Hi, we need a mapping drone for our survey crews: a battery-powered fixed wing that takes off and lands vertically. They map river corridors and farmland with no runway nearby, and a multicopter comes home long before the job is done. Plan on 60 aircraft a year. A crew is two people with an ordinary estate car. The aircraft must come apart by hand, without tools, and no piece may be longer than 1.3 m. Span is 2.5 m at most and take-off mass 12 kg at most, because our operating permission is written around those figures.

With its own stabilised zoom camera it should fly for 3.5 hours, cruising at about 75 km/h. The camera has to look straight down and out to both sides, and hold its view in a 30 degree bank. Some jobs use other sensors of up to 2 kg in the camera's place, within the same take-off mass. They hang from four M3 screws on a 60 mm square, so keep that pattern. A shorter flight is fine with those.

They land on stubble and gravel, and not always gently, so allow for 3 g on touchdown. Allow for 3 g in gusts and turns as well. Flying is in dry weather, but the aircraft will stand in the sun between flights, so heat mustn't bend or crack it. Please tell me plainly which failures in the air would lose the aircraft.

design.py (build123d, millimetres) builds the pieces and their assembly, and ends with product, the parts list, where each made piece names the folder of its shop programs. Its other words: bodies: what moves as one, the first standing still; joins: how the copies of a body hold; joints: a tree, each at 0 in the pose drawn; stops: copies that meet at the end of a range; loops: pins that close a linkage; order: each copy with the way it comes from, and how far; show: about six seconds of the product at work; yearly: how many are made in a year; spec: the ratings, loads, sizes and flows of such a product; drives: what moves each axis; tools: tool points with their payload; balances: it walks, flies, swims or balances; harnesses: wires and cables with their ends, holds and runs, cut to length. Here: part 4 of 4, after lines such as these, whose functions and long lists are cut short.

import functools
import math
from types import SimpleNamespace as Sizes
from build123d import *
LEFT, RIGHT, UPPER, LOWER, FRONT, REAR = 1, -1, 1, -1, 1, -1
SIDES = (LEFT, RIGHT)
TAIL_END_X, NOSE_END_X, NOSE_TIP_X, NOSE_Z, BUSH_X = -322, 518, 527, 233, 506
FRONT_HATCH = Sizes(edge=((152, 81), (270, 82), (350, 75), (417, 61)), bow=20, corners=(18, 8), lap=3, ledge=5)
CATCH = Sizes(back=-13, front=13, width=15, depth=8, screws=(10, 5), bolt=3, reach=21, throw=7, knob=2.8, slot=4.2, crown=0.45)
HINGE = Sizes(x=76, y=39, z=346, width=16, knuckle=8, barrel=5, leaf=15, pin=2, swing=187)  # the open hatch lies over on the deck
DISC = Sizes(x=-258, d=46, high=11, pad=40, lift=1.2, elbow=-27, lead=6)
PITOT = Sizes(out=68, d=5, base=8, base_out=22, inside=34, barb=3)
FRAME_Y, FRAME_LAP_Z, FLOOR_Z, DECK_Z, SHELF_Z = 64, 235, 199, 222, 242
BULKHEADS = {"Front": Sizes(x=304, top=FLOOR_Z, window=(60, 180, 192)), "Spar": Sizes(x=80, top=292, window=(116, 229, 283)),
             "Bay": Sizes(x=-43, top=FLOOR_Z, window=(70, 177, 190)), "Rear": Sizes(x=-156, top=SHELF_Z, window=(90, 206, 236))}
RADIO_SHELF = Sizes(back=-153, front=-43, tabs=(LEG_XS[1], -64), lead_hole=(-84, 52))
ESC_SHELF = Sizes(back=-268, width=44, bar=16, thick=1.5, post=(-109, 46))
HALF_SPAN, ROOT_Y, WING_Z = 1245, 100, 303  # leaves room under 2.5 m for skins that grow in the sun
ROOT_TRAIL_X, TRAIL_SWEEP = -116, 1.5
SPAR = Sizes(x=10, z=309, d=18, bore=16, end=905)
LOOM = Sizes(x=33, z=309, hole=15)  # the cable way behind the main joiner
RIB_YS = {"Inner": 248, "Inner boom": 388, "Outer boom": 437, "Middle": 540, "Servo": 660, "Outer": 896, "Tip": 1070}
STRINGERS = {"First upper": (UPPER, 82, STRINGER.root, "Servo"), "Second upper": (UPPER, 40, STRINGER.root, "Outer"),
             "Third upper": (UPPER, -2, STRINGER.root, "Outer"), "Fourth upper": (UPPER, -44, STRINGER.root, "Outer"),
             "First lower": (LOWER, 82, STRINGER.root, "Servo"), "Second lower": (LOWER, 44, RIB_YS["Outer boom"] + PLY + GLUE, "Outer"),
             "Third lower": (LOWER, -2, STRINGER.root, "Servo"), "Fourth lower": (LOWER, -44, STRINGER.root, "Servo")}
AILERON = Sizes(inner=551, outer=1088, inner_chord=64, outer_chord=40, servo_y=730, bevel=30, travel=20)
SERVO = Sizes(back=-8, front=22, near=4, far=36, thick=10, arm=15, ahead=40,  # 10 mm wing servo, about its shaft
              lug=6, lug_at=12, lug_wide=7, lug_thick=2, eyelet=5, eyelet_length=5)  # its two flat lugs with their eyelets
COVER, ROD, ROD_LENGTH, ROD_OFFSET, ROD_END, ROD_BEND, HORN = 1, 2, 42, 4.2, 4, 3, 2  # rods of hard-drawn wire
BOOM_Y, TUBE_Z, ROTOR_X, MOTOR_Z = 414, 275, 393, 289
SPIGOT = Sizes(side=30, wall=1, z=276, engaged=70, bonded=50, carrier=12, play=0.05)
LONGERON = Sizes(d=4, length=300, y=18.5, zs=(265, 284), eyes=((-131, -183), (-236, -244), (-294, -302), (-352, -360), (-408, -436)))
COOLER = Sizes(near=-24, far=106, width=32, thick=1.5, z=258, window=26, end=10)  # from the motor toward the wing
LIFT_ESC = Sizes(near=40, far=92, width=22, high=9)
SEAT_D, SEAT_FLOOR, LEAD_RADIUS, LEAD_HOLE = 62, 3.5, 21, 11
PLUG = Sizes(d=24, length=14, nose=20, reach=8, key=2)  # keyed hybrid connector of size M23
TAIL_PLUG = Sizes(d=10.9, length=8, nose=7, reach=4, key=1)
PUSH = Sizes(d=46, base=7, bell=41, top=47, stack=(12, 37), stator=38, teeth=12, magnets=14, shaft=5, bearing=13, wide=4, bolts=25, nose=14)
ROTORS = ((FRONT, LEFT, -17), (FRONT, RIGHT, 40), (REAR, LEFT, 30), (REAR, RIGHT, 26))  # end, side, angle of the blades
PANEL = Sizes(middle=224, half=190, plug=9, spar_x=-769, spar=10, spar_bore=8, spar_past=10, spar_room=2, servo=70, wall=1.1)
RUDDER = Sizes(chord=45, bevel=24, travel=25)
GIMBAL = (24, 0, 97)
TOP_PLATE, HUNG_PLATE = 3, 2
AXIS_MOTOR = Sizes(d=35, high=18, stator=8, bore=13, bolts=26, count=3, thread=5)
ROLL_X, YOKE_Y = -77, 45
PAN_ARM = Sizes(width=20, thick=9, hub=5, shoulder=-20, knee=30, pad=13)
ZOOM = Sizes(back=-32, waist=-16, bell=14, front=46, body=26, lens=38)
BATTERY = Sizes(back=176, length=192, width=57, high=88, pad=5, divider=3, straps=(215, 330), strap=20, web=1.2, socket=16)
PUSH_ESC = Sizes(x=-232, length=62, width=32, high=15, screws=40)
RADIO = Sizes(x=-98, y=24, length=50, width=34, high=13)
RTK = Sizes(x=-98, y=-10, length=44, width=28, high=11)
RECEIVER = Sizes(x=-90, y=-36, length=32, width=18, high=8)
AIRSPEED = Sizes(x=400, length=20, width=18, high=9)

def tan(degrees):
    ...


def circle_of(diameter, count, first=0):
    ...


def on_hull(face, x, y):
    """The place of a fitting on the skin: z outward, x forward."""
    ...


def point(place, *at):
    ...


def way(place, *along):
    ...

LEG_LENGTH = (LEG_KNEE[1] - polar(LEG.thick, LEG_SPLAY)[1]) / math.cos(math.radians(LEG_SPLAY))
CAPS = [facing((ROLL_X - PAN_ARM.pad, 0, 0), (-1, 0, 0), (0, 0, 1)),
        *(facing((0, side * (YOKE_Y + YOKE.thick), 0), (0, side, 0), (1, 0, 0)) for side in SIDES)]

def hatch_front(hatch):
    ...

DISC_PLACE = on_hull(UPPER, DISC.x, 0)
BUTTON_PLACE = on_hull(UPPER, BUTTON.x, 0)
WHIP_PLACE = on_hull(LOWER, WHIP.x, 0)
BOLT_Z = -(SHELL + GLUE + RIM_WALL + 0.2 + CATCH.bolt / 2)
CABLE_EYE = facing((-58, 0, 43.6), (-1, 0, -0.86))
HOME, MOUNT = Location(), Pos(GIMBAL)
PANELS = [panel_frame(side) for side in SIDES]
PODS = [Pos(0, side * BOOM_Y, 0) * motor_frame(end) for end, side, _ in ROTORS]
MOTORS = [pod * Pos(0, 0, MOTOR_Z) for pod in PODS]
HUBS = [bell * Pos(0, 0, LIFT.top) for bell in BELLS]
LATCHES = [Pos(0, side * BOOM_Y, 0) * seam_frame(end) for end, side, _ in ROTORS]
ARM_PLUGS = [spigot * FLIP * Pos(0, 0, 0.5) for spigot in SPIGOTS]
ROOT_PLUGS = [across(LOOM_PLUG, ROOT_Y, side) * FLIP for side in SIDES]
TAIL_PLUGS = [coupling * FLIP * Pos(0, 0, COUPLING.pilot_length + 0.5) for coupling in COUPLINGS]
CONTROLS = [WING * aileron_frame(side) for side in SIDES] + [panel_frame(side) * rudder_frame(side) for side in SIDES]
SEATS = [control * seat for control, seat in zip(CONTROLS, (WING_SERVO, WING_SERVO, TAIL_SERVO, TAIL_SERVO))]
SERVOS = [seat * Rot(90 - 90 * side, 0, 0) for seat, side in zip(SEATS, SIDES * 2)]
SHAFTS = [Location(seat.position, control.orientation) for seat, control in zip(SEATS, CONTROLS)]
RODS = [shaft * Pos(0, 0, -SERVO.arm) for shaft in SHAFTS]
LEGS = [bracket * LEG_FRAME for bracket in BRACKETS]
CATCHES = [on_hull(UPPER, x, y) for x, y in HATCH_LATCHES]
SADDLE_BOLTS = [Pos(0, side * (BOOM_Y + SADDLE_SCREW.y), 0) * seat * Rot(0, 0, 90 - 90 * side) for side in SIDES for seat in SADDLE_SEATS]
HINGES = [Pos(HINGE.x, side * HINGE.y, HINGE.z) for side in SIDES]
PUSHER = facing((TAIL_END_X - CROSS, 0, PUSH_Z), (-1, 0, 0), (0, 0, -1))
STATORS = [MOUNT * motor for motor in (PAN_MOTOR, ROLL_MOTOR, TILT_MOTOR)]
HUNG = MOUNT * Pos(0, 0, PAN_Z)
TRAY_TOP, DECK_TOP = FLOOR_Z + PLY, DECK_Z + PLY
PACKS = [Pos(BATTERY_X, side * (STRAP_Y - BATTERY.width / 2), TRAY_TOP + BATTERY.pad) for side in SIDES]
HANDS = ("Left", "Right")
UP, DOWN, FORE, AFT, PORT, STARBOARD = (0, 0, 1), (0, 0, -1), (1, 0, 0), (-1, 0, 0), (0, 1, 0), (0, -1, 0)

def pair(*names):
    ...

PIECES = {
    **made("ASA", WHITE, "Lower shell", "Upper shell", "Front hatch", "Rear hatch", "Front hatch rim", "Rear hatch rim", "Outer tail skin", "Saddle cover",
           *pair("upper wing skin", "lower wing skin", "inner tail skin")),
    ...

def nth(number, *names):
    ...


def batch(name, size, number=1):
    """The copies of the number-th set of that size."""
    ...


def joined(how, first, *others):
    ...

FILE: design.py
def hinge(name, on, place, axis, limits=None, **more):
    return {"name": name, "type": "hinge", "on": on, "moves": name, "at": point(place, 0, 0, 0), "axis": way(place, *axis),
            **({"range": limits} if limits else {}), **more}


ROTOR_NAMES = ("front left rotor", "front right rotor", "rear left rotor", "rear right rotor")
PROPELLERS = ("Clockwise propeller-1", "Anticlockwise propeller-1", "Anticlockwise propeller-2", "Clockwise propeller-2")
ARMS = batch("Front arm", 2) + batch("Rear arm", 2)
CONTROL_NAMES = ("left aileron", "right aileron", "left ruddervator", "right ruddervator")
SURFACES = nth(1, *pair("aileron")) + batch("Ruddervator", 2)
HORNS = batch("Aileron horn", 2) + batch("Ruddervator horn", 2)
STRIPS = batch("Aileron hinge strip", 2) + batch("Ruddervator hinge strip", 2)
TRAVELS = (AILERON.travel, AILERON.travel, RUDDER.travel, RUDDER.travel)
FRAMES = nth(1, *(f"{name} bulkhead" for name in BULKHEADS))
TRAYS = nth(1, "Battery tray", "Gimbal deck", "Radio shelf")

BODIES = {
    "airframe": ["Lower shell-1"],
    "pusher": nth(1, "Pusher motor hub", "Pusher motor bell", "Pusher propeller", "Propeller washer", "Propeller nut"),
    "gimbal pan": [*nth(1, "Pan arm", "Gimbal motor rotor", "Slip ring rotor", "Gimbal cap"), "Gimbal motor stator-2",
                   *batch("Rotor screw", 3), *batch("Stator screw", 3, 2), *batch("Cap screw", 2)],
    "gimbal roll": [*nth(1, "Yoke", "Tilt bearing outer ring"),
                    *(copy for k in (2, 3) for copy in (*nth(k, "Gimbal motor rotor", "Gimbal cap"), *batch("Rotor screw", 3, k), *batch("Cap screw", 2, k)))],
    "gimbal tilt": [*nth(1, *pair("camera shell"), "Zoom camera", "Camera window", "Tilt insert", "Tilt screw", "Tilt bearing inner ring"),
                    "Gimbal motor stator-3", *batch("Stator screw", 3, 3), *batch("Camera screw", 2)],
    "rear hatch": [*nth(1, "Rear hatch", *pair("hinge leaf")), *batch("Hatch rib", 2), "Hatch latch-3", *batch("Hatch screw", 4, 3)],
    "hatch latch": ["Latch slider-3"],
}
JOINTS = [
    *(hinge(name, "airframe", place, UP) for name, place in zip(ROTOR_NAMES, HUBS)),
    hinge("pusher", "airframe", PUSHER, DOWN),
    hinge("gimbal pan", "airframe", HUNG, UP, (-150, 150)),
    hinge("gimbal roll", "gimbal pan", MOUNT * Pos(ROLL_X, 0, 0), FORE, (-45, 45)),
    hinge("gimbal tilt", "gimbal roll", MOUNT, STARBOARD, (-90, 30)),
    hinge("rear hatch", "airframe", HINGES[0], PORT, (0, HINGE.swing), after={"hatch latch": CATCH.throw}, holds_by="hand"),
    {"name": "hatch latch", "type": "slide", "on": "rear hatch", "moves": "hatch latch", "at": point(CATCHES[2], 0, 0, BOLT_Z), "axis": way(CATCHES[2], *FORE),
     "range": (0, CATCH.throw), "holds_by": nth(3, "Hatch latch", "Latch slider")},
]
LOOPS = []
DRIVES = [
    {"joint": "pusher", "by": nth(1, "Pusher motor base", "Pusher motor hub"), "rated": 0.8, "peak": 1.3, "speed": 45000, "brake": False},
    *({"joint": f"gimbal {axis}", "by": nth(k, "Gimbal motor stator", "Gimbal motor rotor"), "rated": 0.1, "peak": 0.12, "speed": 120, "brake": False}
      for k, axis in enumerate(("pan", "roll", "tilt"), 1)),
]
# Skins meet edge to edge, backed inside by a bead of adhesive that isn't drawn
JOINS = [
    *joined("glue", "Lower shell-1", *nth(1, "Upper shell", "Firewall", "Nose bush", "Whip aerial", *pair("root plate")), *FRAMES, *batch("Side frame", 2)),
    *joined("glue", "Upper shell-1", *nth(1, "Firewall", "Nose bush", "Front hatch rim", "Rear hatch rim", "Antenna pad", "Arming button",
                                          *pair("root plate", "hinge foot"))),
    # Radios and sensor sit on self-adhesive hook-and-loop pads, and pull off
    *joined("glue", "Radio shelf-1", *nth(1, "Data radio", "RTK receiver", "Pilot receiver")),
    ["Battery tray-1", "Airspeed sensor-1", "glue"],
    *joined("glue", "Battery pad-1", "Battery tray-1", "Battery divider-1"),
    ["Spar bulkhead-1", "Board rail-1", "glue"],
    ["Leg tie-1", "Battery tray-1", "glue"],
    ["Leg tie-2", "Radio shelf-1", "glue"],
    *joined("glue", "Front hatch-1", "Hatch tongue-1", *batch("Hatch latch", 2)),
    *joined("glue", "Rear hatch-1", *batch("Hatch rib", 2), *nth(1, *pair("hinge leaf"))),
    *joined("snap", "Front hatch rim-1", *batch("Latch slider", 2)),  # sprung bolts that a finger draws back
    ["Front hatch rim-1", "Front hatch seal-1", "glue"],
    ["Rear hatch rim-1", "Rear hatch seal-1", "glue"],
    *joined("glue", "Firewall-1", *batch("Firewall nut", 4)),
    ["Nose bush-1", "Pitot tube-1", "glue"],
    ["Antenna pad-1", "Antenna disc-1", "glue"],
    *joined("glue", "Gimbal deck-1", *batch("Tee nut", 4)),
    ["Gimbal hung plate-1", "Slip ring-1", "glue"],
    ["Pan arm-1", "Slip ring rotor-1", "glue"],  # a dab of soft silicone, which turns the rotor and peels off
    ["Tilt bearing outer ring-1", "Yoke-1", "glue"],
    # Knurled inserts, set in hot
    ["Tilt insert-1", "Left camera shell-1", "press"],
    ["Knob insert-1", "Right tail top-1", "press"],
    *joined("glue", *nth(1, "Left tail top", "Tail lock pin", "Tail pin")),
]
for n, hand in enumerate(HANDS, 1):
    upper, lower, root_rib, saddle, pod, top, inner = nth(1, *(f"{hand} {name}" for name in (
        "upper wing skin", "lower wing skin", "root rib", "saddle", "tail pod", "tail top", "inner tail skin")))
    ribs = nth(n, *(f"{name} rib" for name in RIB_YS))
    JOINS += [
        *joined("glue", f"Battery stop-{n}", "Battery tray-1", f"Stop pad-{n}"),
        *joined("glue", f"Side frame-{n}", *FRAMES, *TRAYS, *batch("Leg tie", 2), "Main centre sleeve-1", "Rear centre sleeve-1"),
        *joined("glue", f"{hand} root plate-1", "Main centre sleeve-1", "Rear centre sleeve-1", f"Socket sleeve-{n + 4}"),
        [f"Socket sleeve-{n + 4}", f"Wing socket-{n}", "glue"],
        [f"Wing lock pin-{n}", f"{hand} root plate-1", "snap"],
        [f"Hinge pin-{n}", f"{hand} hinge foot-1", "glue"],
        *joined("tie", f"Battery strap-{n}", *batch("Battery", 2)),  # closed by hook and loop
        # The saddle slides on dry and is screwed fast in a jig that holds the booms parallel; adhesive is then injected all round its cradle
        *joined("glue", lower, upper, root_rib, *ribs, f"Wing web-{n}", f"{hand} wing servo frame-1", saddle),
        *joined("glue", upper, root_rib, *ribs, f"Wing web-{n}", f"Aileron hinge strip-{n}"),
        *joined("glue", root_rib, *nth(n, "Main wing sleeve", "Rear wing sleeve", "Wing spar", "Wing plug")),
        *([upper if face == UPPER else lower, f"{name} stringer-{n}", "glue"] for name, (face, *_) in STRINGERS.items()),
        *joined("glue", f"Nose rod-{n}", lower, upper),
        *([*nth(n, f"{name} wing sleeve", f"{name} sleeve stop"), "glue"] for name in ("Main", "Rear")),
        *(join for k in (2 * n - 1, 2 * n)
          for join in (*joined("glue", f"Saddle block-{k}", lower, f"Outer boom rib-{n}"), [*nth(k, "Saddle insert", "Saddle block"), "press"])),
        *(join for k in (n, n + 2) for join in joined("glue", *nth(k, "Socket sleeve", "Arm socket"), saddle)),
        *joined("glue", f"Rear arm-{n}", *batch("Arm longeron", 4, n)),
        *joined("glue", *nth(n, "Arm cone", "Rear arm", "Tail tube")),
        [f"Tail tube-{n}", f"Rear arm-{n}", "glue"],
        *joined("glue", *nth(n, "Coupling socket", "Tail tube", "Tail socket")),
        *joined("glue", *nth(n, "Coupling spigot", "Tail plug"), pod),
        *joined("glue", inner, *nth(n, "Outer tail skin", "Tail web"), pod, top, f"{hand} tail servo frame-1"),
        *joined("glue", *nth(n, "Outer tail skin", "Tail web", "Ruddervator hinge strip"), pod, top),
        [f"Tail spar-{n}", pod, "glue"],
    ]
for n, name in enumerate(ROTOR_NAMES, 1):
    BODIES[name] = [*nth(n, "Lift motor hub", "Lift motor bell", "Propeller plate"), PROPELLERS[n - 1], *batch("Propeller screw", 2, n)]
    DRIVES.append({"joint": name, "by": nth(n, "Lift motor base", "Lift motor hub"), "rated": 0.65, "peak": 1.1, "speed": 50000, "brake": False})
    JOINS += [*joined("glue", *nth(n, "Plug carrier", "Arm spigot", "Arm plug")), *joined("glue", ARMS[n - 1], *nth(n, "Arm spigot", "Coding pin")),
              [*nth(n, "Cooling plate", "Lift controller"), "glue"], [*nth(n, "Draw latch", "Latch keeper"), "clamp"]]  # shut over centre
for k, name in enumerate(CONTROL_NAMES):
    n = k + 1
    BODIES |= {name: [SURFACES[k], HORNS[k]], f"{name} servo": [f"Servo arm-{n}"], f"{name} rod": [f"Pushrod-{n}", *batch("Rod clip", 2, n)]}
    JOINTS += [hinge(name, "airframe", CONTROLS[k], PORT, (-TRAVELS[k], TRAVELS[k]), flexes=STRIPS[k]),
               hinge(f"{name} servo", "airframe", SHAFTS[k], PORT), hinge(f"{name} rod", f"{name} servo", RODS[k], PORT)]
    LOOPS.append({"between": [f"{name} rod", name], "at": point(RODS[k], -ROD_LENGTH, 0, 0), "axis": way(RODS[k], *PORT)})
    DRIVES.append({"joint": name, "by": nth(n, "Servo", "Servo arm"), "rated": 0.6, "peak": 1.0, "speed": 360, "brake": False})
    JOINS += [*joined("glue", SURFACES[k], HORNS[k], STRIPS[k]), *([clip, f"Pushrod-{n}", "clamp"] for clip in batch("Rod clip", 2, n))]


# ---------------------------------------------------------------- order of assembly

def put(copies, source=None, travel=40, **more):
    return {"put": [copies] if isinstance(copies, str) else copies, **({"from": source, "travel": travel} if source else {}), **more}


def group(name, *steps):
    return {"group": name, "steps": list(steps)}


def hooked(lid, hatch):
    """A hatch is hooked under the front of its rim, and swung down."""
    edge = on_hull(UPPER, hatch_front(hatch), 0)
    return put(lid, path=[way(edge, -3.4, 0, 0.25), (0, 0, 60)], turn={"at": point(edge, 0, 0, -4), "axis": PORT, "angle": 2})


def latch_steps(n):
    return [put(nth(n, "Hatch latch", "Latch slider"), way(CATCHES[n - 1], *DOWN)), put(batch("Hatch screw", 4, n), way(CATCHES[n - 1], *UP))]


def servo_steps(n):
    out = way(SEATS[n - 1], *DOWN)
    return [put(nth(n, "Servo", "Servo arm"), out), put(batch("Servo screw", 2, n), out)]


def control_steps(n):
    """Surface, hinge strip, servo cover and linkage."""
    k = n - 1
    out, aside = way(SEATS[k], *DOWN), way(CONTROLS[k], *PORT)
    return [put(SURFACES[k], way(CONTROLS[k], *UP)), put(STRIPS[k], way(CONTROLS[k], *UP)), put(HORNS[k], out),
            put(f"Servo cover-{n}", out), put(batch("Cover screw", 4, n), out),
            put(f"Pushrod-{n}", way(CONTROLS[k], *STARBOARD), 20), put(batch("Rod clip", 2, n), aside, 20)]


def sleeved(socket, number, place):
    return group(f"socket {number}", put(socket), put(f"Socket sleeve-{number}", way(place, *DOWN), 20))


def wing_steps(n, hand, side):
    out, inboard = (0, side, 0), (0, -side, 0)
    along_edge = (-tan(TRAIL_SWEEP), side, 0)
    stringers = lambda skin: [f"{name} stringer-{n}" for name, (face, *_) in STRINGERS.items() if face == skin]
    bolts = {k: way(SADDLE_BOLTS[k - 1], *DOWN) for k in (2 * n - 1, 2 * n)}
    return [
        *(group(f"saddle block {k}", put(f"Saddle block-{k}"), put(f"Saddle insert-{k}", below, 20)) for k, below in bolts.items()),
        *(sleeved(f"Arm socket-{k}", k, ARM_PLUGS[k - 1]) for k in (n, n + 2)),
        group(f"{hand} wing frame", put(f"{hand} root rib-1"), put(nth(n, "Main wing sleeve", "Rear wing sleeve", "Wing spar"), out),
              *(put(f"{name} rib-{n}", out, SPAR.end + 20 - y) for name, y in RIB_YS.items() if y < SPAR.end),
              put(nth(n, "Main sleeve stop", "Rear sleeve stop"), out, 20), put(f"Wing plug-{n}", inboard)),
        group(f"{hand} saddle", put(f"{hand} saddle-1"),
              *(step for k in (n, n + 2) for step in (put(f"Latch keeper-{k}", UP), put(batch("Keeper screw", 2, k), way(LATCHES[k - 1], *UP))))),
        group(f"{hand} wing", put(f"{hand} lower wing skin-1"), put([*stringers(LOWER), f"Nose rod-{n}"], UP), put(f"@{hand} wing frame", UP),
              put([f"Wing web-{n}", f"{hand} wing servo frame-1"], UP), put([f"@saddle block {k}" for k in bolts], UP), put(f"Tip rib-{n}", UP),
              put(stringers(UPPER), UP), put(f"{hand} upper wing skin-1", path=[(0, 2 * side, 3), (0, 0, 40)]),
              put(f"@{hand} saddle", along_edge, HALF_SPAN - BOOM_Y + 40), *(put(f"Saddle screw-{k}", below, 50) for k, below in bolts.items()),
              put(f"@socket {n}", FORE, 90), put(f"@socket {n + 2}", AFT, 90), put(f"Saddle cover-{n}", DOWN), put(batch("Saddle cover screw", 4, n), DOWN),
              *servo_steps(n), *control_steps(n))]


def arm_steps(n, end):
    """The loom is soldered to its plug on the bench and fed in from the root; its other ends reach out to be soldered before they go home."""
    root = (-end, 0, 0)
    motor = [*nth(n, "Lift motor base", "Lift motor stator", "Lift motor bell", "Lift motor hub"), *batch("Lift motor bearing", 2, n)]
    tube, socket = [], []
    if end == REAR:
        tube = [put(batch("Arm longeron", 4, n - 2), root, LONGERON.length + 10),
                *(put(f"{name}-{n - 2}", AFT, 240) for name in ("Tail tube", "Arm cone", "Coupling socket"))]
        socket = [put(f"Tail socket-{n - 2}", AFT)]
    return [group(f"controller {n}", put(f"Cooling plate-{n}"), put(f"Lift controller-{n}", UP)),
            group(f"plug {n}", put(f"Plug carrier-{n}"), put(f"Arm plug-{n}", root)),
            group(f"arm {n}", put(ARMS[n - 1]), *tube, put(nth(n, "Arm spigot", "Coding pin"), root, 60),
                  put(motor, UP), put(f"Backing plate-{n}", DOWN), put(batch("Lift motor screw", 4, n), DOWN),
                  put(f"@plug {n}", root), *socket, put(f"@controller {n}", DOWN), put(batch("Cooling plate screw", 2, n), DOWN))]


def tail_steps(n, hand, side):
    panel = PANELS[n - 1]
    out, up_slope = way(panel, *UP), way(panel, 0, -side, 0)
    last = put(nth(1, "Tail lock pin", "Tail pin"), STARBOARD) if side == LEFT else put("Knob insert-1", UP)
    return [
        group(f"{hand} coupling", put(f"Coupling spigot-{n}"), put(f"Tail plug-{n}", FORE), put(f"Collar ring-{n}", AFT, 50), put(f"Tail collar-{n}", AFT, 70)),
        group(f"{hand} tail frame", put(f"{hand} tail pod-1"), put(f"@{hand} coupling", FORE),
              put(f"Tail spar-{n}", up_slope), put(f"{hand} tail top-1", up_slope)),
        group(f"{hand} tail", put(f"{hand} inner tail skin-1"), put([f"Tail web-{n}", f"{hand} tail servo frame-1"], out), put(f"@{hand} tail frame", out, 60),
              put(f"Outer tail skin-{n}", out), *servo_steps(n + 2), *control_steps(n + 2), last)]


ORDER = [
    group("frame", put("Side frame-1"), put(TRAYS, STARBOARD), put(batch("Leg tie", 2), STARBOARD), put("Side frame-2", STARBOARD), put(FRAMES, DOWN, 140),
          put(batch("Board spacer", 2) + batch("Board damper", 4) + batch("Tray post", 2) + batch("Tee nut", 4), UP, 130),
          put(batch("Tray screw", 2) + batch("Deck screw", 4) + batch("Post screw", 2), DOWN, 70),
          put("Board rail-1", FORE, 20), put(batch("Battery stop", 2), UP), put(batch("Stop pad", 2), UP)),
    group("rear tray", put("Controller shelf-1"), put("Pusher controller-1", DOWN), put(batch("Shelf screw", 2), UP)),
    group("pusher drive", put("Firewall-1"), put("Cross mount-1", AFT), put(batch("Firewall screw", 4), AFT), put(batch("Firewall nut", 4), FORE),
          put([*nth(1, "Pusher motor base", "Pusher motor stator", "Pusher motor bell", "Pusher motor hub"), *batch("Pusher motor bearing", 2)], AFT),
          put(batch("Pusher motor screw", 4), FORE)),
    group("camera", put("Right camera shell-1"), put(nth(3, "Gimbal motor stator", "Gimbal motor rotor"), STARBOARD), put(batch("Stator screw", 3, 3), PORT),
          put(nth(1, "Zoom camera", "Camera window"), PORT), put("Left camera shell-1", PORT), put([*batch("Camera screw", 2), "Tilt insert-1"], PORT, 50)),
    group("gimbal", put("Gimbal hung plate-1"), put(batch("Gimbal damper", 4), UP), put(batch("Lower damper screw", 4), DOWN),
          put(nth(1, "Gimbal motor stator", "Gimbal motor rotor"), DOWN), put(batch("Stator screw", 3), UP), put(nth(1, "Slip ring", "Slip ring rotor"), UP),
          put("Gimbal top plate-1", UP), put(batch("Upper damper screw", 4), UP), put(batch("Drop pin", 2), DOWN),
          put("Pan arm-1", DOWN), put(batch("Rotor screw", 3), DOWN),
          put(nth(2, "Gimbal motor stator", "Gimbal motor rotor"), FORE), put(batch("Stator screw", 3, 2), AFT),
          put("Yoke-1", FORE), put(batch("Rotor screw", 3, 2), FORE),
          put("@camera", FORE, 90), put(batch("Rotor screw", 3, 3), STARBOARD),
          put(nth(1, "Tilt bearing outer ring", "Tilt bearing inner ring"), PORT, 20), put("Tilt screw-1", PORT),
          *(step for k, cap in enumerate(CAPS, 1) for step in (put(f"Gimbal cap-{k}", way(cap, *UP)), put(batch("Cap screw", 2, k), way(cap, *UP))))),
    group("deck", put("Upper shell-1"), put(nth(1, "Front hatch rim", "Rear hatch rim"), DOWN, 120), put(nth(1, "Front hatch seal", "Rear hatch seal"), UP, 80),
          put("Rear hatch-1", UP, 80), put(nth(1, *pair("hinge leaf")), UP), put(nth(1, "Antenna pad", *pair("hinge foot")), UP),
          put("Hinge pin-1", PORT, 20), put("Hinge pin-2", STARBOARD, 20), *latch_steps(3), put(batch("Hatch rib", 2), DOWN),
          put(nth(1, "Antenna disc", "Antenna elbow"), way(DISC_PLACE, *UP)), put("Arming button-1", way(BUTTON_PLACE, *UP))),
    group("front lid", put("Front hatch-1"), put("Hatch tongue-1", DOWN),
          *(step for k in (1, 2) for step in latch_steps(k))),
    *(step for n, hand in enumerate(HANDS, 1) for step in wing_steps(n, hand, SIDES[n - 1]) + tail_steps(n, hand, SIDES[n - 1])),
    *(step for n, (end, _, _) in enumerate(ROTORS, 1) for step in arm_steps(n, end)),
    group("tail", put("@Left tail"), put("@Right tail", STARBOARD), put("Tail thumb screw-1", UP)),

    put("Lower shell-1"), put("Whip aerial-1", way(WHIP_PLACE, *UP)), put("@frame", UP, 180),
    put(batch("Leg bracket", 4), DOWN), put(batch("Bracket screw", 8), UP, 120),
    *(step for n, leg in enumerate(LEGS, 1) for step in (put(f"Leg-{n}", way(leg, *PORT)), put(batch("Leg screw", 2, n), way(leg, *UP), 18),
                                                        put(batch("Leg nut", 2, n), way(leg, *DOWN), 20))),
    put(nth(1, "Data radio", "RTK receiver", "Pilot receiver"), UP, 120), put("@rear tray", UP, 100), put(batch("Post screw", 2, 2), UP, 80),
    put("@pusher drive", UP, 70), put("Nose bush-1", UP), put("Pitot tube-1", FORE), put(nth(1, "Airspeed sensor", "Battery pad"), UP, 140),
    put("Power board-1", path=[(6, 0, 0), (0, 0, 140)]), put(batch("Board screw", 2), UP, 130),
    put("Battery divider-1", UP, 100), put("@gimbal", DOWN, 80),
    *(put(batch("Gimbal mount screw", 4)[k::2], path=[(0, 0, -66), (0, 120 * side, 0)]) for k, side in enumerate(SIDES)),
    group("autopilot", put("Carrier board-1"), put("Flight controller-1", UP), put(batch("Controller screw", 4), DOWN)),
    put("@autopilot", UP, 110), put(batch("Carrier washer", 4), UP, 110), put(batch("Carrier screw", 4), UP, 110),
    put(nth(1, "Main centre sleeve", "Rear centre sleeve"), PORT, 210), put("@deck", UP, 110),
    *(sleeved(f"Wing socket-{n}", n + 4, root) for n, root in enumerate(ROOT_PLUGS, 1)),
    *(put(copy, (0, side, 0)) for n, side in enumerate(SIDES, 1) for copy in (f"{HANDS[n - 1]} root plate-1", f"@socket {n + 4}")),
    put(nth(1, "Main joiner", "Rear joiner"), PORT, 570), put("@Left wing", PORT, 370), put("@Right wing", STARBOARD, 370),
    put(batch("Wing lock pin", 2), FORE, 60),
    put(["@arm 1", "@arm 2"], FORE, 90), put(["@arm 3", "@arm 4"], AFT, 90),
    # The latches are drawn shut as one piece; in use they stay on the arms and open
    *(put(copies, way(latch, *UP)) for n, latch in enumerate(LATCHES, 1) for copies in (f"Draw latch-{n}", batch("Latch screw", 2, n))),
    put("@tail", AFT),  # its two collars are then screwed home by hand
    put(list(PROPELLERS), UP), put(batch("Propeller plate", 4), UP), put(batch("Propeller screw", 8), UP),
    *(put(copy, AFT) for copy in nth(1, "Pusher propeller", "Propeller washer", "Propeller nut")),
    put(batch("Battery", 2), UP, 160), put(batch("Battery strap", 2), in_place="threaded"),
    hooked("@front lid", FRONT_HATCH),
]


# ---------------------------------------------------------------- wiring
# Rails: VBUS 44.4 V from two protected 6S packs in series, 45 A in hover and 6 A in cruise; the flight controller holds it under 90 A by the shunt.
#   Each of the five motors has its own 30 A blade fuse, XT60, AWG14 silicone pair (29 A) and contacts (30 A): a short stops that motor alone.
#   Four regulators have 2 A fuses of their own: 5 V 1 A (flight controller, receivers, airspeed sensor), 12 V 1.5 A (gimbal with camera, and radio,
#   each behind a 1.1 A fuse) and 7.4 V 5 A twice, one for each side's aileron and ruddervator servo (0.7 A running, 2.3 A stalled).
# Lift motors: 15 x 8 propellers, thrust coefficient 0.11; 11 A each in hover (29 N, 6100 rpm), 22 A at full thrust (48 N, 7750 rpm, 1 N m),
#   which takes 36 V, the packs' voltage when empty; from a 40 A controller in their arm, fed and pulsed through the wing and arm connectors.
# Pusher: 22 A in the climb, from a 60 A controller on its own pulse lead.
# Aileron servos: wing looms. Ruddervator servos: wing, rear arm and tail looms. Each servo's lead draws out through its cover.
# Gimbal motors: drivers and encoders inside, on one CAN bus; roll, tilt and the camera's Ethernet pass the slip ring.
# Airspeed sensor and compass: I2C. Radio and RTK receiver: serial ports. Disarmed by the button, the controller pulses no motor.
# If the pusher or a control surface fails, the aircraft lands on its rotors; it carries no parachute

SUPPLY_PINS = ("+5V", "GND", "+12V", "GND", "VOLTS", "AMPS")
PACK_NETS = (("VBAT", "MID"), ("MID", "GND"))
PHASES = ("U", "V", "W")
# The power board's sockets, after the two packs' leads
POWER_PORTS = {**{name: ("GND", f"+{net}") for name, net in zip((*ROTOR_NAMES, "pusher"), ("BUS_FL", "BUS_FR", "BUS_RL", "BUS_RR", "BUS_PUSH"))},
               "left servos": ("+7V4_L", "GND"), "right servos": ("+7V4_R", "GND"), "carrier": SUPPLY_PINS}
CAN, VIDEO = ("+12V_CAM", "GND", "CAN_H", "CAN_L"), ("ETH_TX_P", "ETH_TX_N", "ETH_RX_P", "ETH_RX_N")
CARRIER_PORTS = {
    "supply": ("XH", SUPPLY_PINS),
    **{f"{hand.lower()} wing": ("PH", (f"AIL_{h}", f"RUD_{h}", f"LIFT_F{h}", "GND", f"LIFT_R{h}", "GND")) for hand, h in zip(HANDS, "LR")},
    "pusher": ("GH", ("PUSH", "GND")),
    "radio": ("GH", ("+12V_RADIO", "GND", "RADIO_TX", "RADIO_RX", *VIDEO, "GND")),
    "rtk": ("GH", ("+5V_AUX", "GNSS_TX", "GNSS_RX", "SCL", "SDA", "GND")),
    "receiver": ("GH", ("+5V_AUX", "SBUS", None, None, "GND")),
    "gimbal": ("GH", CAN + VIDEO),
    "airspeed": ("GH", ("+5V_AUX", "SCL", "SDA", "GND")),
    "arming": ("GH", ("+3V3", "ARM_LAMP", "ARM")),
}
PACK_WIRE, MOTOR_WIRE, PHASE_WIRE, RAIL_WIRE, SERVO_WIRE, SIGNAL_WIRE = (f"AWG{size} silicone" for size in (10, 14, 16, 20, 24, 28))
GIMBAL_WIRE = "AWG30 PTFE"
HOVER_AMPS = 45
LIFT_AMPS, PUSH_AMPS, SERVO_AMPS = 13, 22, 1.4  # at the drives' rated torque


def socket_of(name):
    return {"board": "Carrier board-1", "ref": f"J{list(CARRIER_PORTS).index(name) + 1}"}


def power_socket(name, **more):
    return {"board": "Power board-1", "ref": f"J{list(POWER_PORTS).index(name) + len(PACK_NETS) + 1}", **more}


def motor_socket(name):
    return power_socket(name, keyed="all five carry the same bus behind like fuses")


def end_on(copy, by, place, at, out, row=PORT, **more):
    return {"on": copy, "by": by, "at": point(place, *at), "out": way(place, *out), "row": way(place, *row), **more}


def cups(copy, place, z, power, signals, **more):
    """The solder cups on the back of a self-mating connector: the power contacts first, inside a ring of signal contacts."""
    spots = circle_of(7, power) + circle_of(15 if power else 4, signals, 180 / signals + 90)
    pins = {str(k): point(place, *at, z) for k, at in enumerate(spots, 1)}
    return end_on(copy, "solder", place, (0, 0, z), (0, 0, math.copysign(1, z)), pins=pins, **more)


def servo_lead(n):
    return end_on(f"Servo-{n}", "JST PH 3", SERVOS[n - 1], (7, SERVO.far, 0), PORT, FORE)


def stuck(how, copy, at, along):
    return {"by": how, "on": copy, "at": at, "along": along}


def wires(nets, first, second, size, amps, first_pins=None, second_pins=None):
    """One wire a net, pin to pin unless other pins are given; supply and return carry the current."""
    counted = range(1, len(nets) + 1)
    supply = lambda net: net[0] == "+" or net == "VBAT" or (net, nets[-1]) == PACK_NETS[1]
    colour = lambda net, k: "red" if supply(net) else "black" if net in ("GND", "MID") else ("white", "yellow", "blue", "green", "orange", "brown")[k % 6]
    return [[net, f"{first}.{a}", f"{second}.{b}", f"{size} {colour(net, k)}", amps if supply(net) or net in ("GND", "MID", *PHASES) else 0.01]
            for k, (net, a, b) in enumerate(zip(nets, first_pins or counted, second_pins or counted)) if net]


def lead(name, after, first, second, route, nets, size, amps, cover=None, **holds):
    """A harness without branches."""
    return {"name": name, "after": after, "ends": {"a": first, "b": second}, "holds": holds,
            "runs": [{"via": ["a", *route, "b"], **({"cover": cover} if cover else {})}], "wires": wires(nets, "a", "b", size, amps)}


def port_lead(name, after, far_end, route, amps, size=SIGNAL_WIRE, **holds):
    return lead(f"{name.capitalize()} lead", after, socket_of(name), far_end, route, CARRIER_PORTS[name][1], size, amps, "twisted", **holds)


def ready_made(name, after, kind, d, first, second, route, **holds):
    return {"name": name, "after": after, "ends": {"a": first, "b": second}, "holds": holds, "runs": [["a", *route, "b"]],
            "cables": [{"kind": kind, "d": d, "from": "a", "to": "b"}]}


def shelf_lead(name, copy, unit, length, amps):
    far_end = end_on(copy, f"JST GH {len(CARRIER_PORTS[name][1])}", HOME, (unit.x + unit.length / 2, unit.y, TRAY_TOP + unit.high / 2), FORE)
    return port_lead(name, "Carrier screw-4", far_end, [length, (-24, unit.y, 260), (-38, unit.y, 235), (-50, unit.y, 212)], amps)


def aerial_socket(copy, unit):
    return end_on(copy, "U.FL", HOME, (unit.x - unit.length / 2 + 3.5, unit.y, TRAY_TOP + unit.high), UP, exit=AFT)

def side_harnesses(n, hand, side):
    """From one pack to the power board, and from both boards out to that side's servos and motors."""
    at, out = lambda x, y, z: (x, side * y, z), (0, side, 0)
    nets = CARRIER_PORTS[f"{hand.lower()} wing"][1]
    root, root_socket, panel = ROOT_PLUGS[n - 1], f"Wing socket-{n}", PANELS[n - 1]
    rail, buses = POWER_PORTS[f"{hand.lower()} servos"], [POWER_PORTS[name] for name in ROTOR_NAMES]
    tail_nets = (*rail, nets[1])
    yield lead(f"{hand} pack lead", "Power board-1", {"board": "Power board-1", "ref": f"J{n}", "out": UP},
               end_on(f"Battery-{n}", "XT90", PACKS[n - 1], (BATTERY.socket - BATTERY.length / 2, -6 * side, BATTERY.high), UP, STARBOARD, exit=AFT,
                      after=f"Battery-{n}", keyed="the packs are alike"),
               [150, at(128, 27, 270), at(135, 25, 308)], PACK_NETS[n - 1], PACK_WIRE, HOVER_AMPS)
    yield {"name": f"{hand} wing feed", "after": f"@socket {n + 4}",
           "ends": {"root": cups(root_socket, root, PLUG.length, 4, 8), "front": motor_socket(ROTOR_NAMES[n - 1]), "rear": motor_socket(ROTOR_NAMES[n + 1]),
                    "rail": power_socket(f"{hand.lower()} servos", keyed="both carry 7.4 V"), "pulses": socket_of(f"{hand.lower()} wing")},
           "holds": {"power": {"at": at(68, 42, 270), "along": AFT}, "all": {"at": at(34, 53, 298), "along": (0, 0.6 * side, 0.8)}},
           "runs": [["front", 43, "power"], ["rear", 40, "power"], ["rail", 105, at(130, 54, 262), at(95, 52, 274), "power"],
                    ["power", 60, at(44, 43, 274), "all"], ["pulses", 65, "all"], ["all", 38, "root"]],
           "wires": [*wires(buses[n - 1], "front", "root", MOTOR_WIRE, LIFT_AMPS), *wires(buses[n + 1], "rear", "root", MOTOR_WIRE, LIFT_AMPS, None, (3, 4)),
                     *wires(rail, "rail", "root", RAIL_WIRE, 2 * SERVO_AMPS, None, (5, 6)),
                     *wires(nets, "pulses", "root", SIGNAL_WIRE, 0.01, None, range(7, 13))]}
    beside_spar = SPAR.x + SPAR.d / 2 + 5.5
    yield {"name": f"{hand} wing loom", "after": f"Tip rib-{n}",
           "ends": {"root": cups(f"Wing plug-{n}", root, -PLUG.length, 4, 8), "split": {"by": "splice", "at": at(LOOM.x, 347, LOOM.z), "along": out},
                    **{name: cups(f"Arm socket-{k}", ARM_PLUGS[k - 1], PLUG.length, 2, 5, after=f"@socket {k}") for name, k in (("front", n), ("rear", n + 2))},
                    "servo": servo_lead(n)},
           "holds": {**{name: {"tie": f"Wing spar-{n}", "at": at(beside_spar, y, SPAR.z), "along": out} for name, y in (("inner", 200), ("middle", 300))},
                     "over": {"tie": f"Wing spar-{n}", "at": at(SPAR.x, 485, SPAR.z + SPAR.d / 2 + 1.6), "along": (-0.6, side, 0)},
                     "outer": {"tie": f"Wing spar-{n}", "at": at(SPAR.x - SPAR.d / 2 - 1.6, 620, SPAR.z), "along": out},
                     "skin": stuck("tape", f"{hand} lower wing skin-1", at(-64, 745, WING_Z - 1.5), out),
                     "fork": {"at": at(LOOM.x, BOOM_Y - 21, LOOM.z), "along": out}},
           "runs": [["root", 90, "inner", 102, at(LOOM.x, RIB_YS["Inner"], LOOM.z), "middle", 50, "split"], ["split", 48, "fork"],
                    ["fork", 58, at(LOOM.x + 3, BOOM_Y - 6, 296), at(LOOM.x + 6, BOOM_Y - 3, 280), "front"],
                    ["fork", 105, at(LOOM.x - 7, BOOM_Y - 6, 296), at(10, BOOM_Y - 3, 280), "rear"],
                    ["fork", 105, at(LOOM.x, RIB_YS["Outer boom"], LOOM.z), "over", 149, at(-3, 508, SPAR.z + 1), at(-15, RIB_YS["Middle"], SPAR.z), "outer", 150,
                     at(-28, RIB_YS["Servo"], SPAR.z), "skin", 125, at(-66, 790, 305), at(-46, 810, 305), "servo"]],
           "wires": [*wires(buses[n - 1], "root", "front", MOTOR_WIRE, LIFT_AMPS), *wires(buses[n + 1], "root", "rear", MOTOR_WIRE, LIFT_AMPS, (3, 4)),
                     *wires(rail, "root", "split", RAIL_WIRE, 2 * SERVO_AMPS, (5, 6)), *wires(rail, "split", "servo", SERVO_WIRE, SERVO_AMPS),
                     *wires(rail, "split", "rear", SERVO_WIRE, SERVO_AMPS, None, (5, 6)),
                     *wires(nets[:1], "root", "servo", SERVO_WIRE, 0, (7,), (3,)), *wires(nets[1:2], "root", "rear", SERVO_WIRE, 0, (8,), (7,)),
                     *wires(nets[2:4], "root", "front", SIGNAL_WIRE, 0.01, (9, 10), (3, 4)),
                     *wires(nets[4:], "root", "rear", SIGNAL_WIRE, 0.01, (11, 12), (3, 4))]}
    for k, pulse in ((n, nets[2:4]), (n + 2, nets[4:])):
        pod, name, level = PODS[k - 1], ROTOR_NAMES[k - 1].capitalize(), COOLER.z + COOLER.thick + LIFT_ESC.high / 2 + 1
        on = lambda *spot: point(pod, *spot)
        yield lead(f"{name} phases", f"@plug {k}", end_on(f"Lift motor base-{k}", "lead", MOTORS[k - 1], (LEAD_RADIUS, 0, 0), DOWN, pitch=3),
                   end_on(f"Lift controller-{k}", "solder", pod, (LIFT_ESC.near, 0, level), AFT, pitch=5),
                   [80, on(14, -10, 270), on(8, -12, 266), on(10, 0, 265)], PHASES, PHASE_WIRE, 1.4 * LIFT_AMPS)
        loom = {"name": f"{name} loom", "after": f"@plug {k}",
                "ends": {"plug": cups(f"Arm plug-{k}", ARM_PLUGS[k - 1], -PLUG.length, 2, 5),
                         "controller": end_on(f"Lift controller-{k}", "solder", pod, (LIFT_ESC.far - 0.4, 0, level + 3), (0.8, 0, 0.6), pitch=4.5)},
                "runs": [{"via": ["plug", 250, on(200, 0, SPIGOT.z), on(170, 14, SPIGOT.z), on(135, -14, SPIGOT.z), "controller"], "cover": "braid"}],
                "wires": wires(buses[k - 1], "plug", "controller", MOTOR_WIRE, LIFT_AMPS) + wires(pulse, "plug", "controller", SIGNAL_WIRE, 0.01, (3, 4), (3, 4))}
        if k != n:
            loom["ends"]["tail"] = cups(f"Tail socket-{n}", TAIL_PLUGS[n - 1], TAIL_PLUG.length, 0, 3)
            loom["holds"] = {"fork": {"at": on(225, 0, SPIGOT.z), "along": AFT}}
            loom["runs"] = [{"via": ["plug", 100, "fork"], "cover": "braid"}, ["fork", 165, on(180, 10, 270), on(140, -13, 282), "controller"],
                            {"via": ["fork", 560, on(150, 8, 288), on(70, -10, 280), on(LEAD_RADIUS, 22, TUBE_Z), on(-25, 0, TUBE_Z), "tail"], "cover": "braid"}]
            loom["wires"] += wires(tail_nets, "plug", "tail", SERVO_WIRE, SERVO_AMPS, (5, 6, 7))
        yield loom
    in_tail = lambda *spot: point(panel, *at(*spot))
    yield lead(f"{hand} tail lead", f"@{hand} tail frame", cups(f"Tail plug-{n}", TAIL_PLUGS[n - 1], -TAIL_PLUG.length, 0, 3), servo_lead(n + 2),
               [170, in_tail(-780, PANEL.middle, 0), in_tail(-812, PANEL.half, 0), "skin",
                110, in_tail(-835, 150, 0), in_tail(-790, 145, 0), in_tail(-795, 125, 0)],
               tail_nets, SERVO_WIRE, SERVO_AMPS, "twisted",
               skin=stuck("tape", f"{hand} inner tail skin-1", in_tail(-815, 168, -5.8), way(panel, 0, -side, 0)))


def gimbal_harnesses():
    """Each side of the slip ring; below it the wires pass the hollow shafts of the roll and tilt motors."""
    at, rim = lambda *spot: point(MOUNT, *spot), AXIS_MOTOR.d / 2
    pads = lambda k, angle: end_on(f"Gimbal motor stator-{k}", "solder", STATORS[k - 1] * Rot(0, 0, angle), (rim, 0, AXIS_MOTOR.stator / 2), FORE, pitch=1.2)
    down_arm, video = way(CABLE_EYE, *UP), (5, 6, 7, 8)
    yield {"name": "Gimbal lead", "after": "Carrier screw-4",
           "ends": {"carrier": socket_of("gimbal"), "split": {"by": "splice", "at": (12, 32, 230), "along": (0.3, -0.95, 0)}, "pan": pads(1, 0),
                    "ring": end_on("Slip ring-1", "lead", STATORS[0], (0, 0, -HUNG_PLATE - 1.5), DOWN, pitch=0.8)},
           "runs": [["carrier", 75, (5, 48, 257), (5, 58, 243), (7, 48, 231), "split"], ["split", 50, (21, 8, 226), "ring"],
                    ["split", 70, (22, 14, 227), (36, 13, 216), (44, 20, 208), "pan"]],
           "wires": [*wires(CAN, "carrier", "split", GIMBAL_WIRE, 0.9), *wires(CAN, "split", "pan", GIMBAL_WIRE, 0.2),
                     *wires(CAN, "split", "ring", GIMBAL_WIRE, 0.7),
                     *wires(VIDEO, "carrier", "ring", GIMBAL_WIRE, 0, video, video)]}
    # The slip ring's leads are threaded bare to the open right cap and crimped there; their plug goes through the tilt motor's bore to the camera
    yield {"name": "Camera lead", "after": "Tilt screw-1",
           "ends": {"ring": end_on("Slip ring rotor-1", "lead", STATORS[0], (0, 0, AXIS_MOTOR.high + PAN_ARM.hub), UP, pitch=0.7), "roll": pads(2, 30),
                    "split": {"by": "splice", "body": "gimbal pan", "at": at(-30, 0, 66), "along": down_arm},
                    "camera": end_on("Zoom camera-1", "JST SH 8", MOUNT, (0, 2 - ZOOM.body / 2, 0), STARBOARD, FORE, fitted_in_place=True)},
           "holds": {"arm": {"by": "Pan arm-1", "at": point(MOUNT * CABLE_EYE, 0, 0, 0), "along": down_arm}},
           "runs": [*({"via": via, "cover": "grey sleeve"}
                      for via in (["ring", 40, at(-8, 0, 75), "split"], ["split", 73, at(-60, -13, 36), "roll"], ["split", 37, "arm"])),
                    {"via": ["arm", 210, at(-77, 0, 26), at(-85, 0, 12), at(ROLL_X, 0, 0), at(-62, 0, 0), at(-54, -12, 0), at(-45, -41, 0),
                             at(-12, -51, 0), at(0, -40, 0), "camera"], "cover": "twisted"}],
           "wires": [*wires(CAN, "ring", "split", GIMBAL_WIRE, 0.7), *wires(CAN, "split", "roll", GIMBAL_WIRE, 0.2),
                     *wires(CAN, "split", "camera", GIMBAL_WIRE, 0.5),
                     *wires(VIDEO, "ring", "camera", GIMBAL_WIRE, 0, video, video)]}
    yield lead("Tilt motor lead", "Zoom camera-1", end_on("Zoom camera-1", "lead", MOUNT, (ZOOM.waist - 3, -ZOOM.body / 2, 0), STARBOARD, UP, pitch=1),
               end_on("Gimbal motor stator-3", "solder", STATORS[2], (rim - 3, 0, 0), DOWN, pitch=1.2), [16], CAN, GIMBAL_WIRE, 0.2)


ESC_PLACE = Pos(PUSH_ESC.x, 0, SHELF_Z - PUSH_ESC.high / 2)
HARNESSES = [
    *(harness for n, hand in enumerate(HANDS, 1) for harness in side_harnesses(n, hand, SIDES[n - 1])),
    *gimbal_harnesses(),
    lead("Supply lead", "Carrier screw-4", socket_of("supply"), power_socket("carrier"), [80, (64, 12, 262), (92, 10, 258)], SUPPLY_PINS, "AWG22 silicone", 2),
    lead("Pusher feed", "Carrier screw-4", motor_socket("pusher"),
         end_on("Pusher controller-1", "lead", ESC_PLACE, (PUSH_ESC.length / 2, -6, 0), FORE, pitch=5),
         [135, (88, -14, 268), (72, -30, 256), (62, -54, 244), "deck", 145, (-40, -52, 232), "shelf", 100, (-156, -12, 229)],
         POWER_PORTS["pusher"], MOTOR_WIRE, PUSH_AMPS, "twisted", deck=stuck("tape", "Gimbal deck-1", (20, -56, DECK_TOP + 4), AFT),
         shelf=stuck("tape", "Controller shelf-1", (ESC_SHELF.post[0], -20, SHELF_Z - 4), AFT)),
    lead("Pusher phases", "@pusher drive", end_on("Pusher motor base-1", "lead", PUSHER, (PUSH.d / 2 - 4, 0, 0), DOWN, pitch=3.8),
         end_on("Pusher controller-1", "bullet", ESC_PLACE, (-PUSH_ESC.length / 2, 0, 0), AFT, pitch=8), [50], PHASES, MOTOR_WIRE, PUSH_AMPS),
    port_lead("pusher", "Carrier screw-4", end_on("Pusher controller-1", "lead", ESC_PLACE, (PUSH_ESC.length / 2, 8, 0), FORE, pitch=1.2),
              [150, (-10, -44, 260), (-36, -42, 243), (-52, -18, 238), "tray", 100, (-156, 6, 231)], 0.01,
              tray=stuck("tape", "Controller shelf-1", (ESC_SHELF.post[0], 0, SHELF_Z - 1.2), AFT)),
    shelf_lead("radio", "Data radio-1", RADIO, 105, 0.5),
    shelf_lead("rtk", "RTK receiver-1", RTK, 105, 0.15),
    shelf_lead("receiver", "Pilot receiver-1", RECEIVER, 110, 0.06),
    port_lead("airspeed", "Carrier screw-4", end_on("Airspeed sensor-1", "JST GH 4", HOME, (AIRSPEED.x, AIRSPEED.width / 2, TRAY_TOP + 5), PORT, FORE),
              [130, (70, 36, 257), (82, 54, 242), (110, 61, 236), "back", 148, "front", 145, (372, 62, 222), (398, 34, 209)], 0.01,
              **{name: stuck("tape", "Side frame-1", (x, FRAME_Y - 1.4, 234), FORE) for name, x in (("back", 160), ("front", 305))}),
    port_lead("arming", "@deck", end_on("Arming button-1", "lead", BUTTON_PLACE, (0, 0, -12), DOWN, pitch=1.5), [125, (78, -8, 274), (112, -4, 295)], 0.01),
    ready_made("Radio aerial lead", "Data radio-1", "coax 1.13", 1.13, end_on("Whip aerial-1", "lead", WHIP_PLACE, (0, 0, -6), DOWN),
               aerial_socket("Data radio-1", RADIO), [120, (-108, 16, 188), (*RADIO_SHELF.lead_hole, FLOOR_Z), "frame", 75, (-142, 36, 218)],
               frame=stuck("tape", "Side frame-1", (-112, FRAME_Y - 0.8, 220), AFT)),
    ready_made("Satellite aerial lead", "@deck", "coax 1.13", 1.13, end_on("Antenna elbow-1", "lead", DISC_PLACE, (DISC.elbow, 0, DISC.lift - 7), DOWN),
               aerial_socket("RTK receiver-1", RTK), [100, (-272, -12, 258), "shelf", 115, (-186, -28, 238), (-156, -14, 215)],
               shelf=stuck("tape", "Controller shelf-1", (-205, -18, SHELF_Z + ESC_SHELF.thick + 0.8), (1, -0.4, 0))),
    *(ready_made(f"{name} pressure hose", "Airspeed sensor-1", "silicone hose 3x1.5", 3,
                 end_on("Pitot tube-1", "fitting", HOME, (NOSE_TIP_X - PITOT.inside, side * (PITOT.barb - 0.4), NOSE_Z), AFT),
                 end_on("Airspeed sensor-1", "fitting", HOME, (AIRSPEED.x + AIRSPEED.length / 2, side * 4, TRAY_TOP + 5), FORE), [95])
      for name, side in zip(("Total", "Static"), SIDES)),
]


def flight(seconds, lift=0, push=0, **others):
    turns = {name: 360 * lift * hand for name, hand in zip(ROTOR_NAMES, (-1, 1, 1, -1))} | {"pusher": 360 * push}
    return {"move": turns | {name.replace("_", " "): value for name, value in others.items()}, "seconds": seconds, "steady": True}


product = {
    "name": "Fixed-wing VTOL mapping drone, 2.5 m span",
    "yearly": 60,
    "pieces": PIECES,
    "bodies": BODIES,
    "joins": JOINS,
    "joints": JOINTS,
    "loops": LOOPS,
    "stops": [{"joint": "rear hatch", "at": HINGE.swing, "between": ["Rear hatch-1", "Upper shell-1"]}],
    "drives": DRIVES,
    # Drawn with the packs for 3.5 hours. A 2 kg payload takes the gimbal's place, and balances with 16 Ah packs or larger against the front stop
    "tools": [{"on": "Gimbal top plate-1", "at": GIMBAL, "payload_kg": 2}],
    "balances": True,
    "harnesses": HARNESSES,
    "order": ORDER,
    "show": [flight(1.2, 4), flight(1, 7, 3, gimbal_tilt=-45, left_ruddervator=15, right_ruddervator=15),
             flight(1.2, 7, 7, gimbal_pan=90, gimbal_roll=25, gimbal_tilt=-90, left_aileron=20, right_aileron=-20, left_ruddervator=-25, right_ruddervator=25),
             flight(1.6, 7, 12, gimbal_pan=-90, gimbal_roll=-25, gimbal_tilt=-30,
                    left_aileron=-20, right_aileron=20, left_ruddervator=25, right_ruddervator=-25),
             flight(1.4, 11, 13, gimbal_pan=0, gimbal_roll=0, gimbal_tilt=0, left_aileron=0, right_aileron=0, left_ruddervator=0, right_ruddervator=0)],
    # Watts and hours are those of the cruise; the hover draws 2 kW. Loads: a rotor's full thrust, and a rear leg in a 3 g landing
    "spec": {"size": [None, 2 * HALF_SPAN, None], "grams": 12000, "volts": 44.4, "watts": 270, "run_hours": 3.5,
             "loads": [*({"on": f"Lift motor base-{n}", "newtons": 48, "way": UP} for n in (1, 4)),
                       {"on": "Leg-3", "newtons": 110, "way": UP, "at": point(LEGS[2], 0, LEG_LENGTH, 0)}]},
}
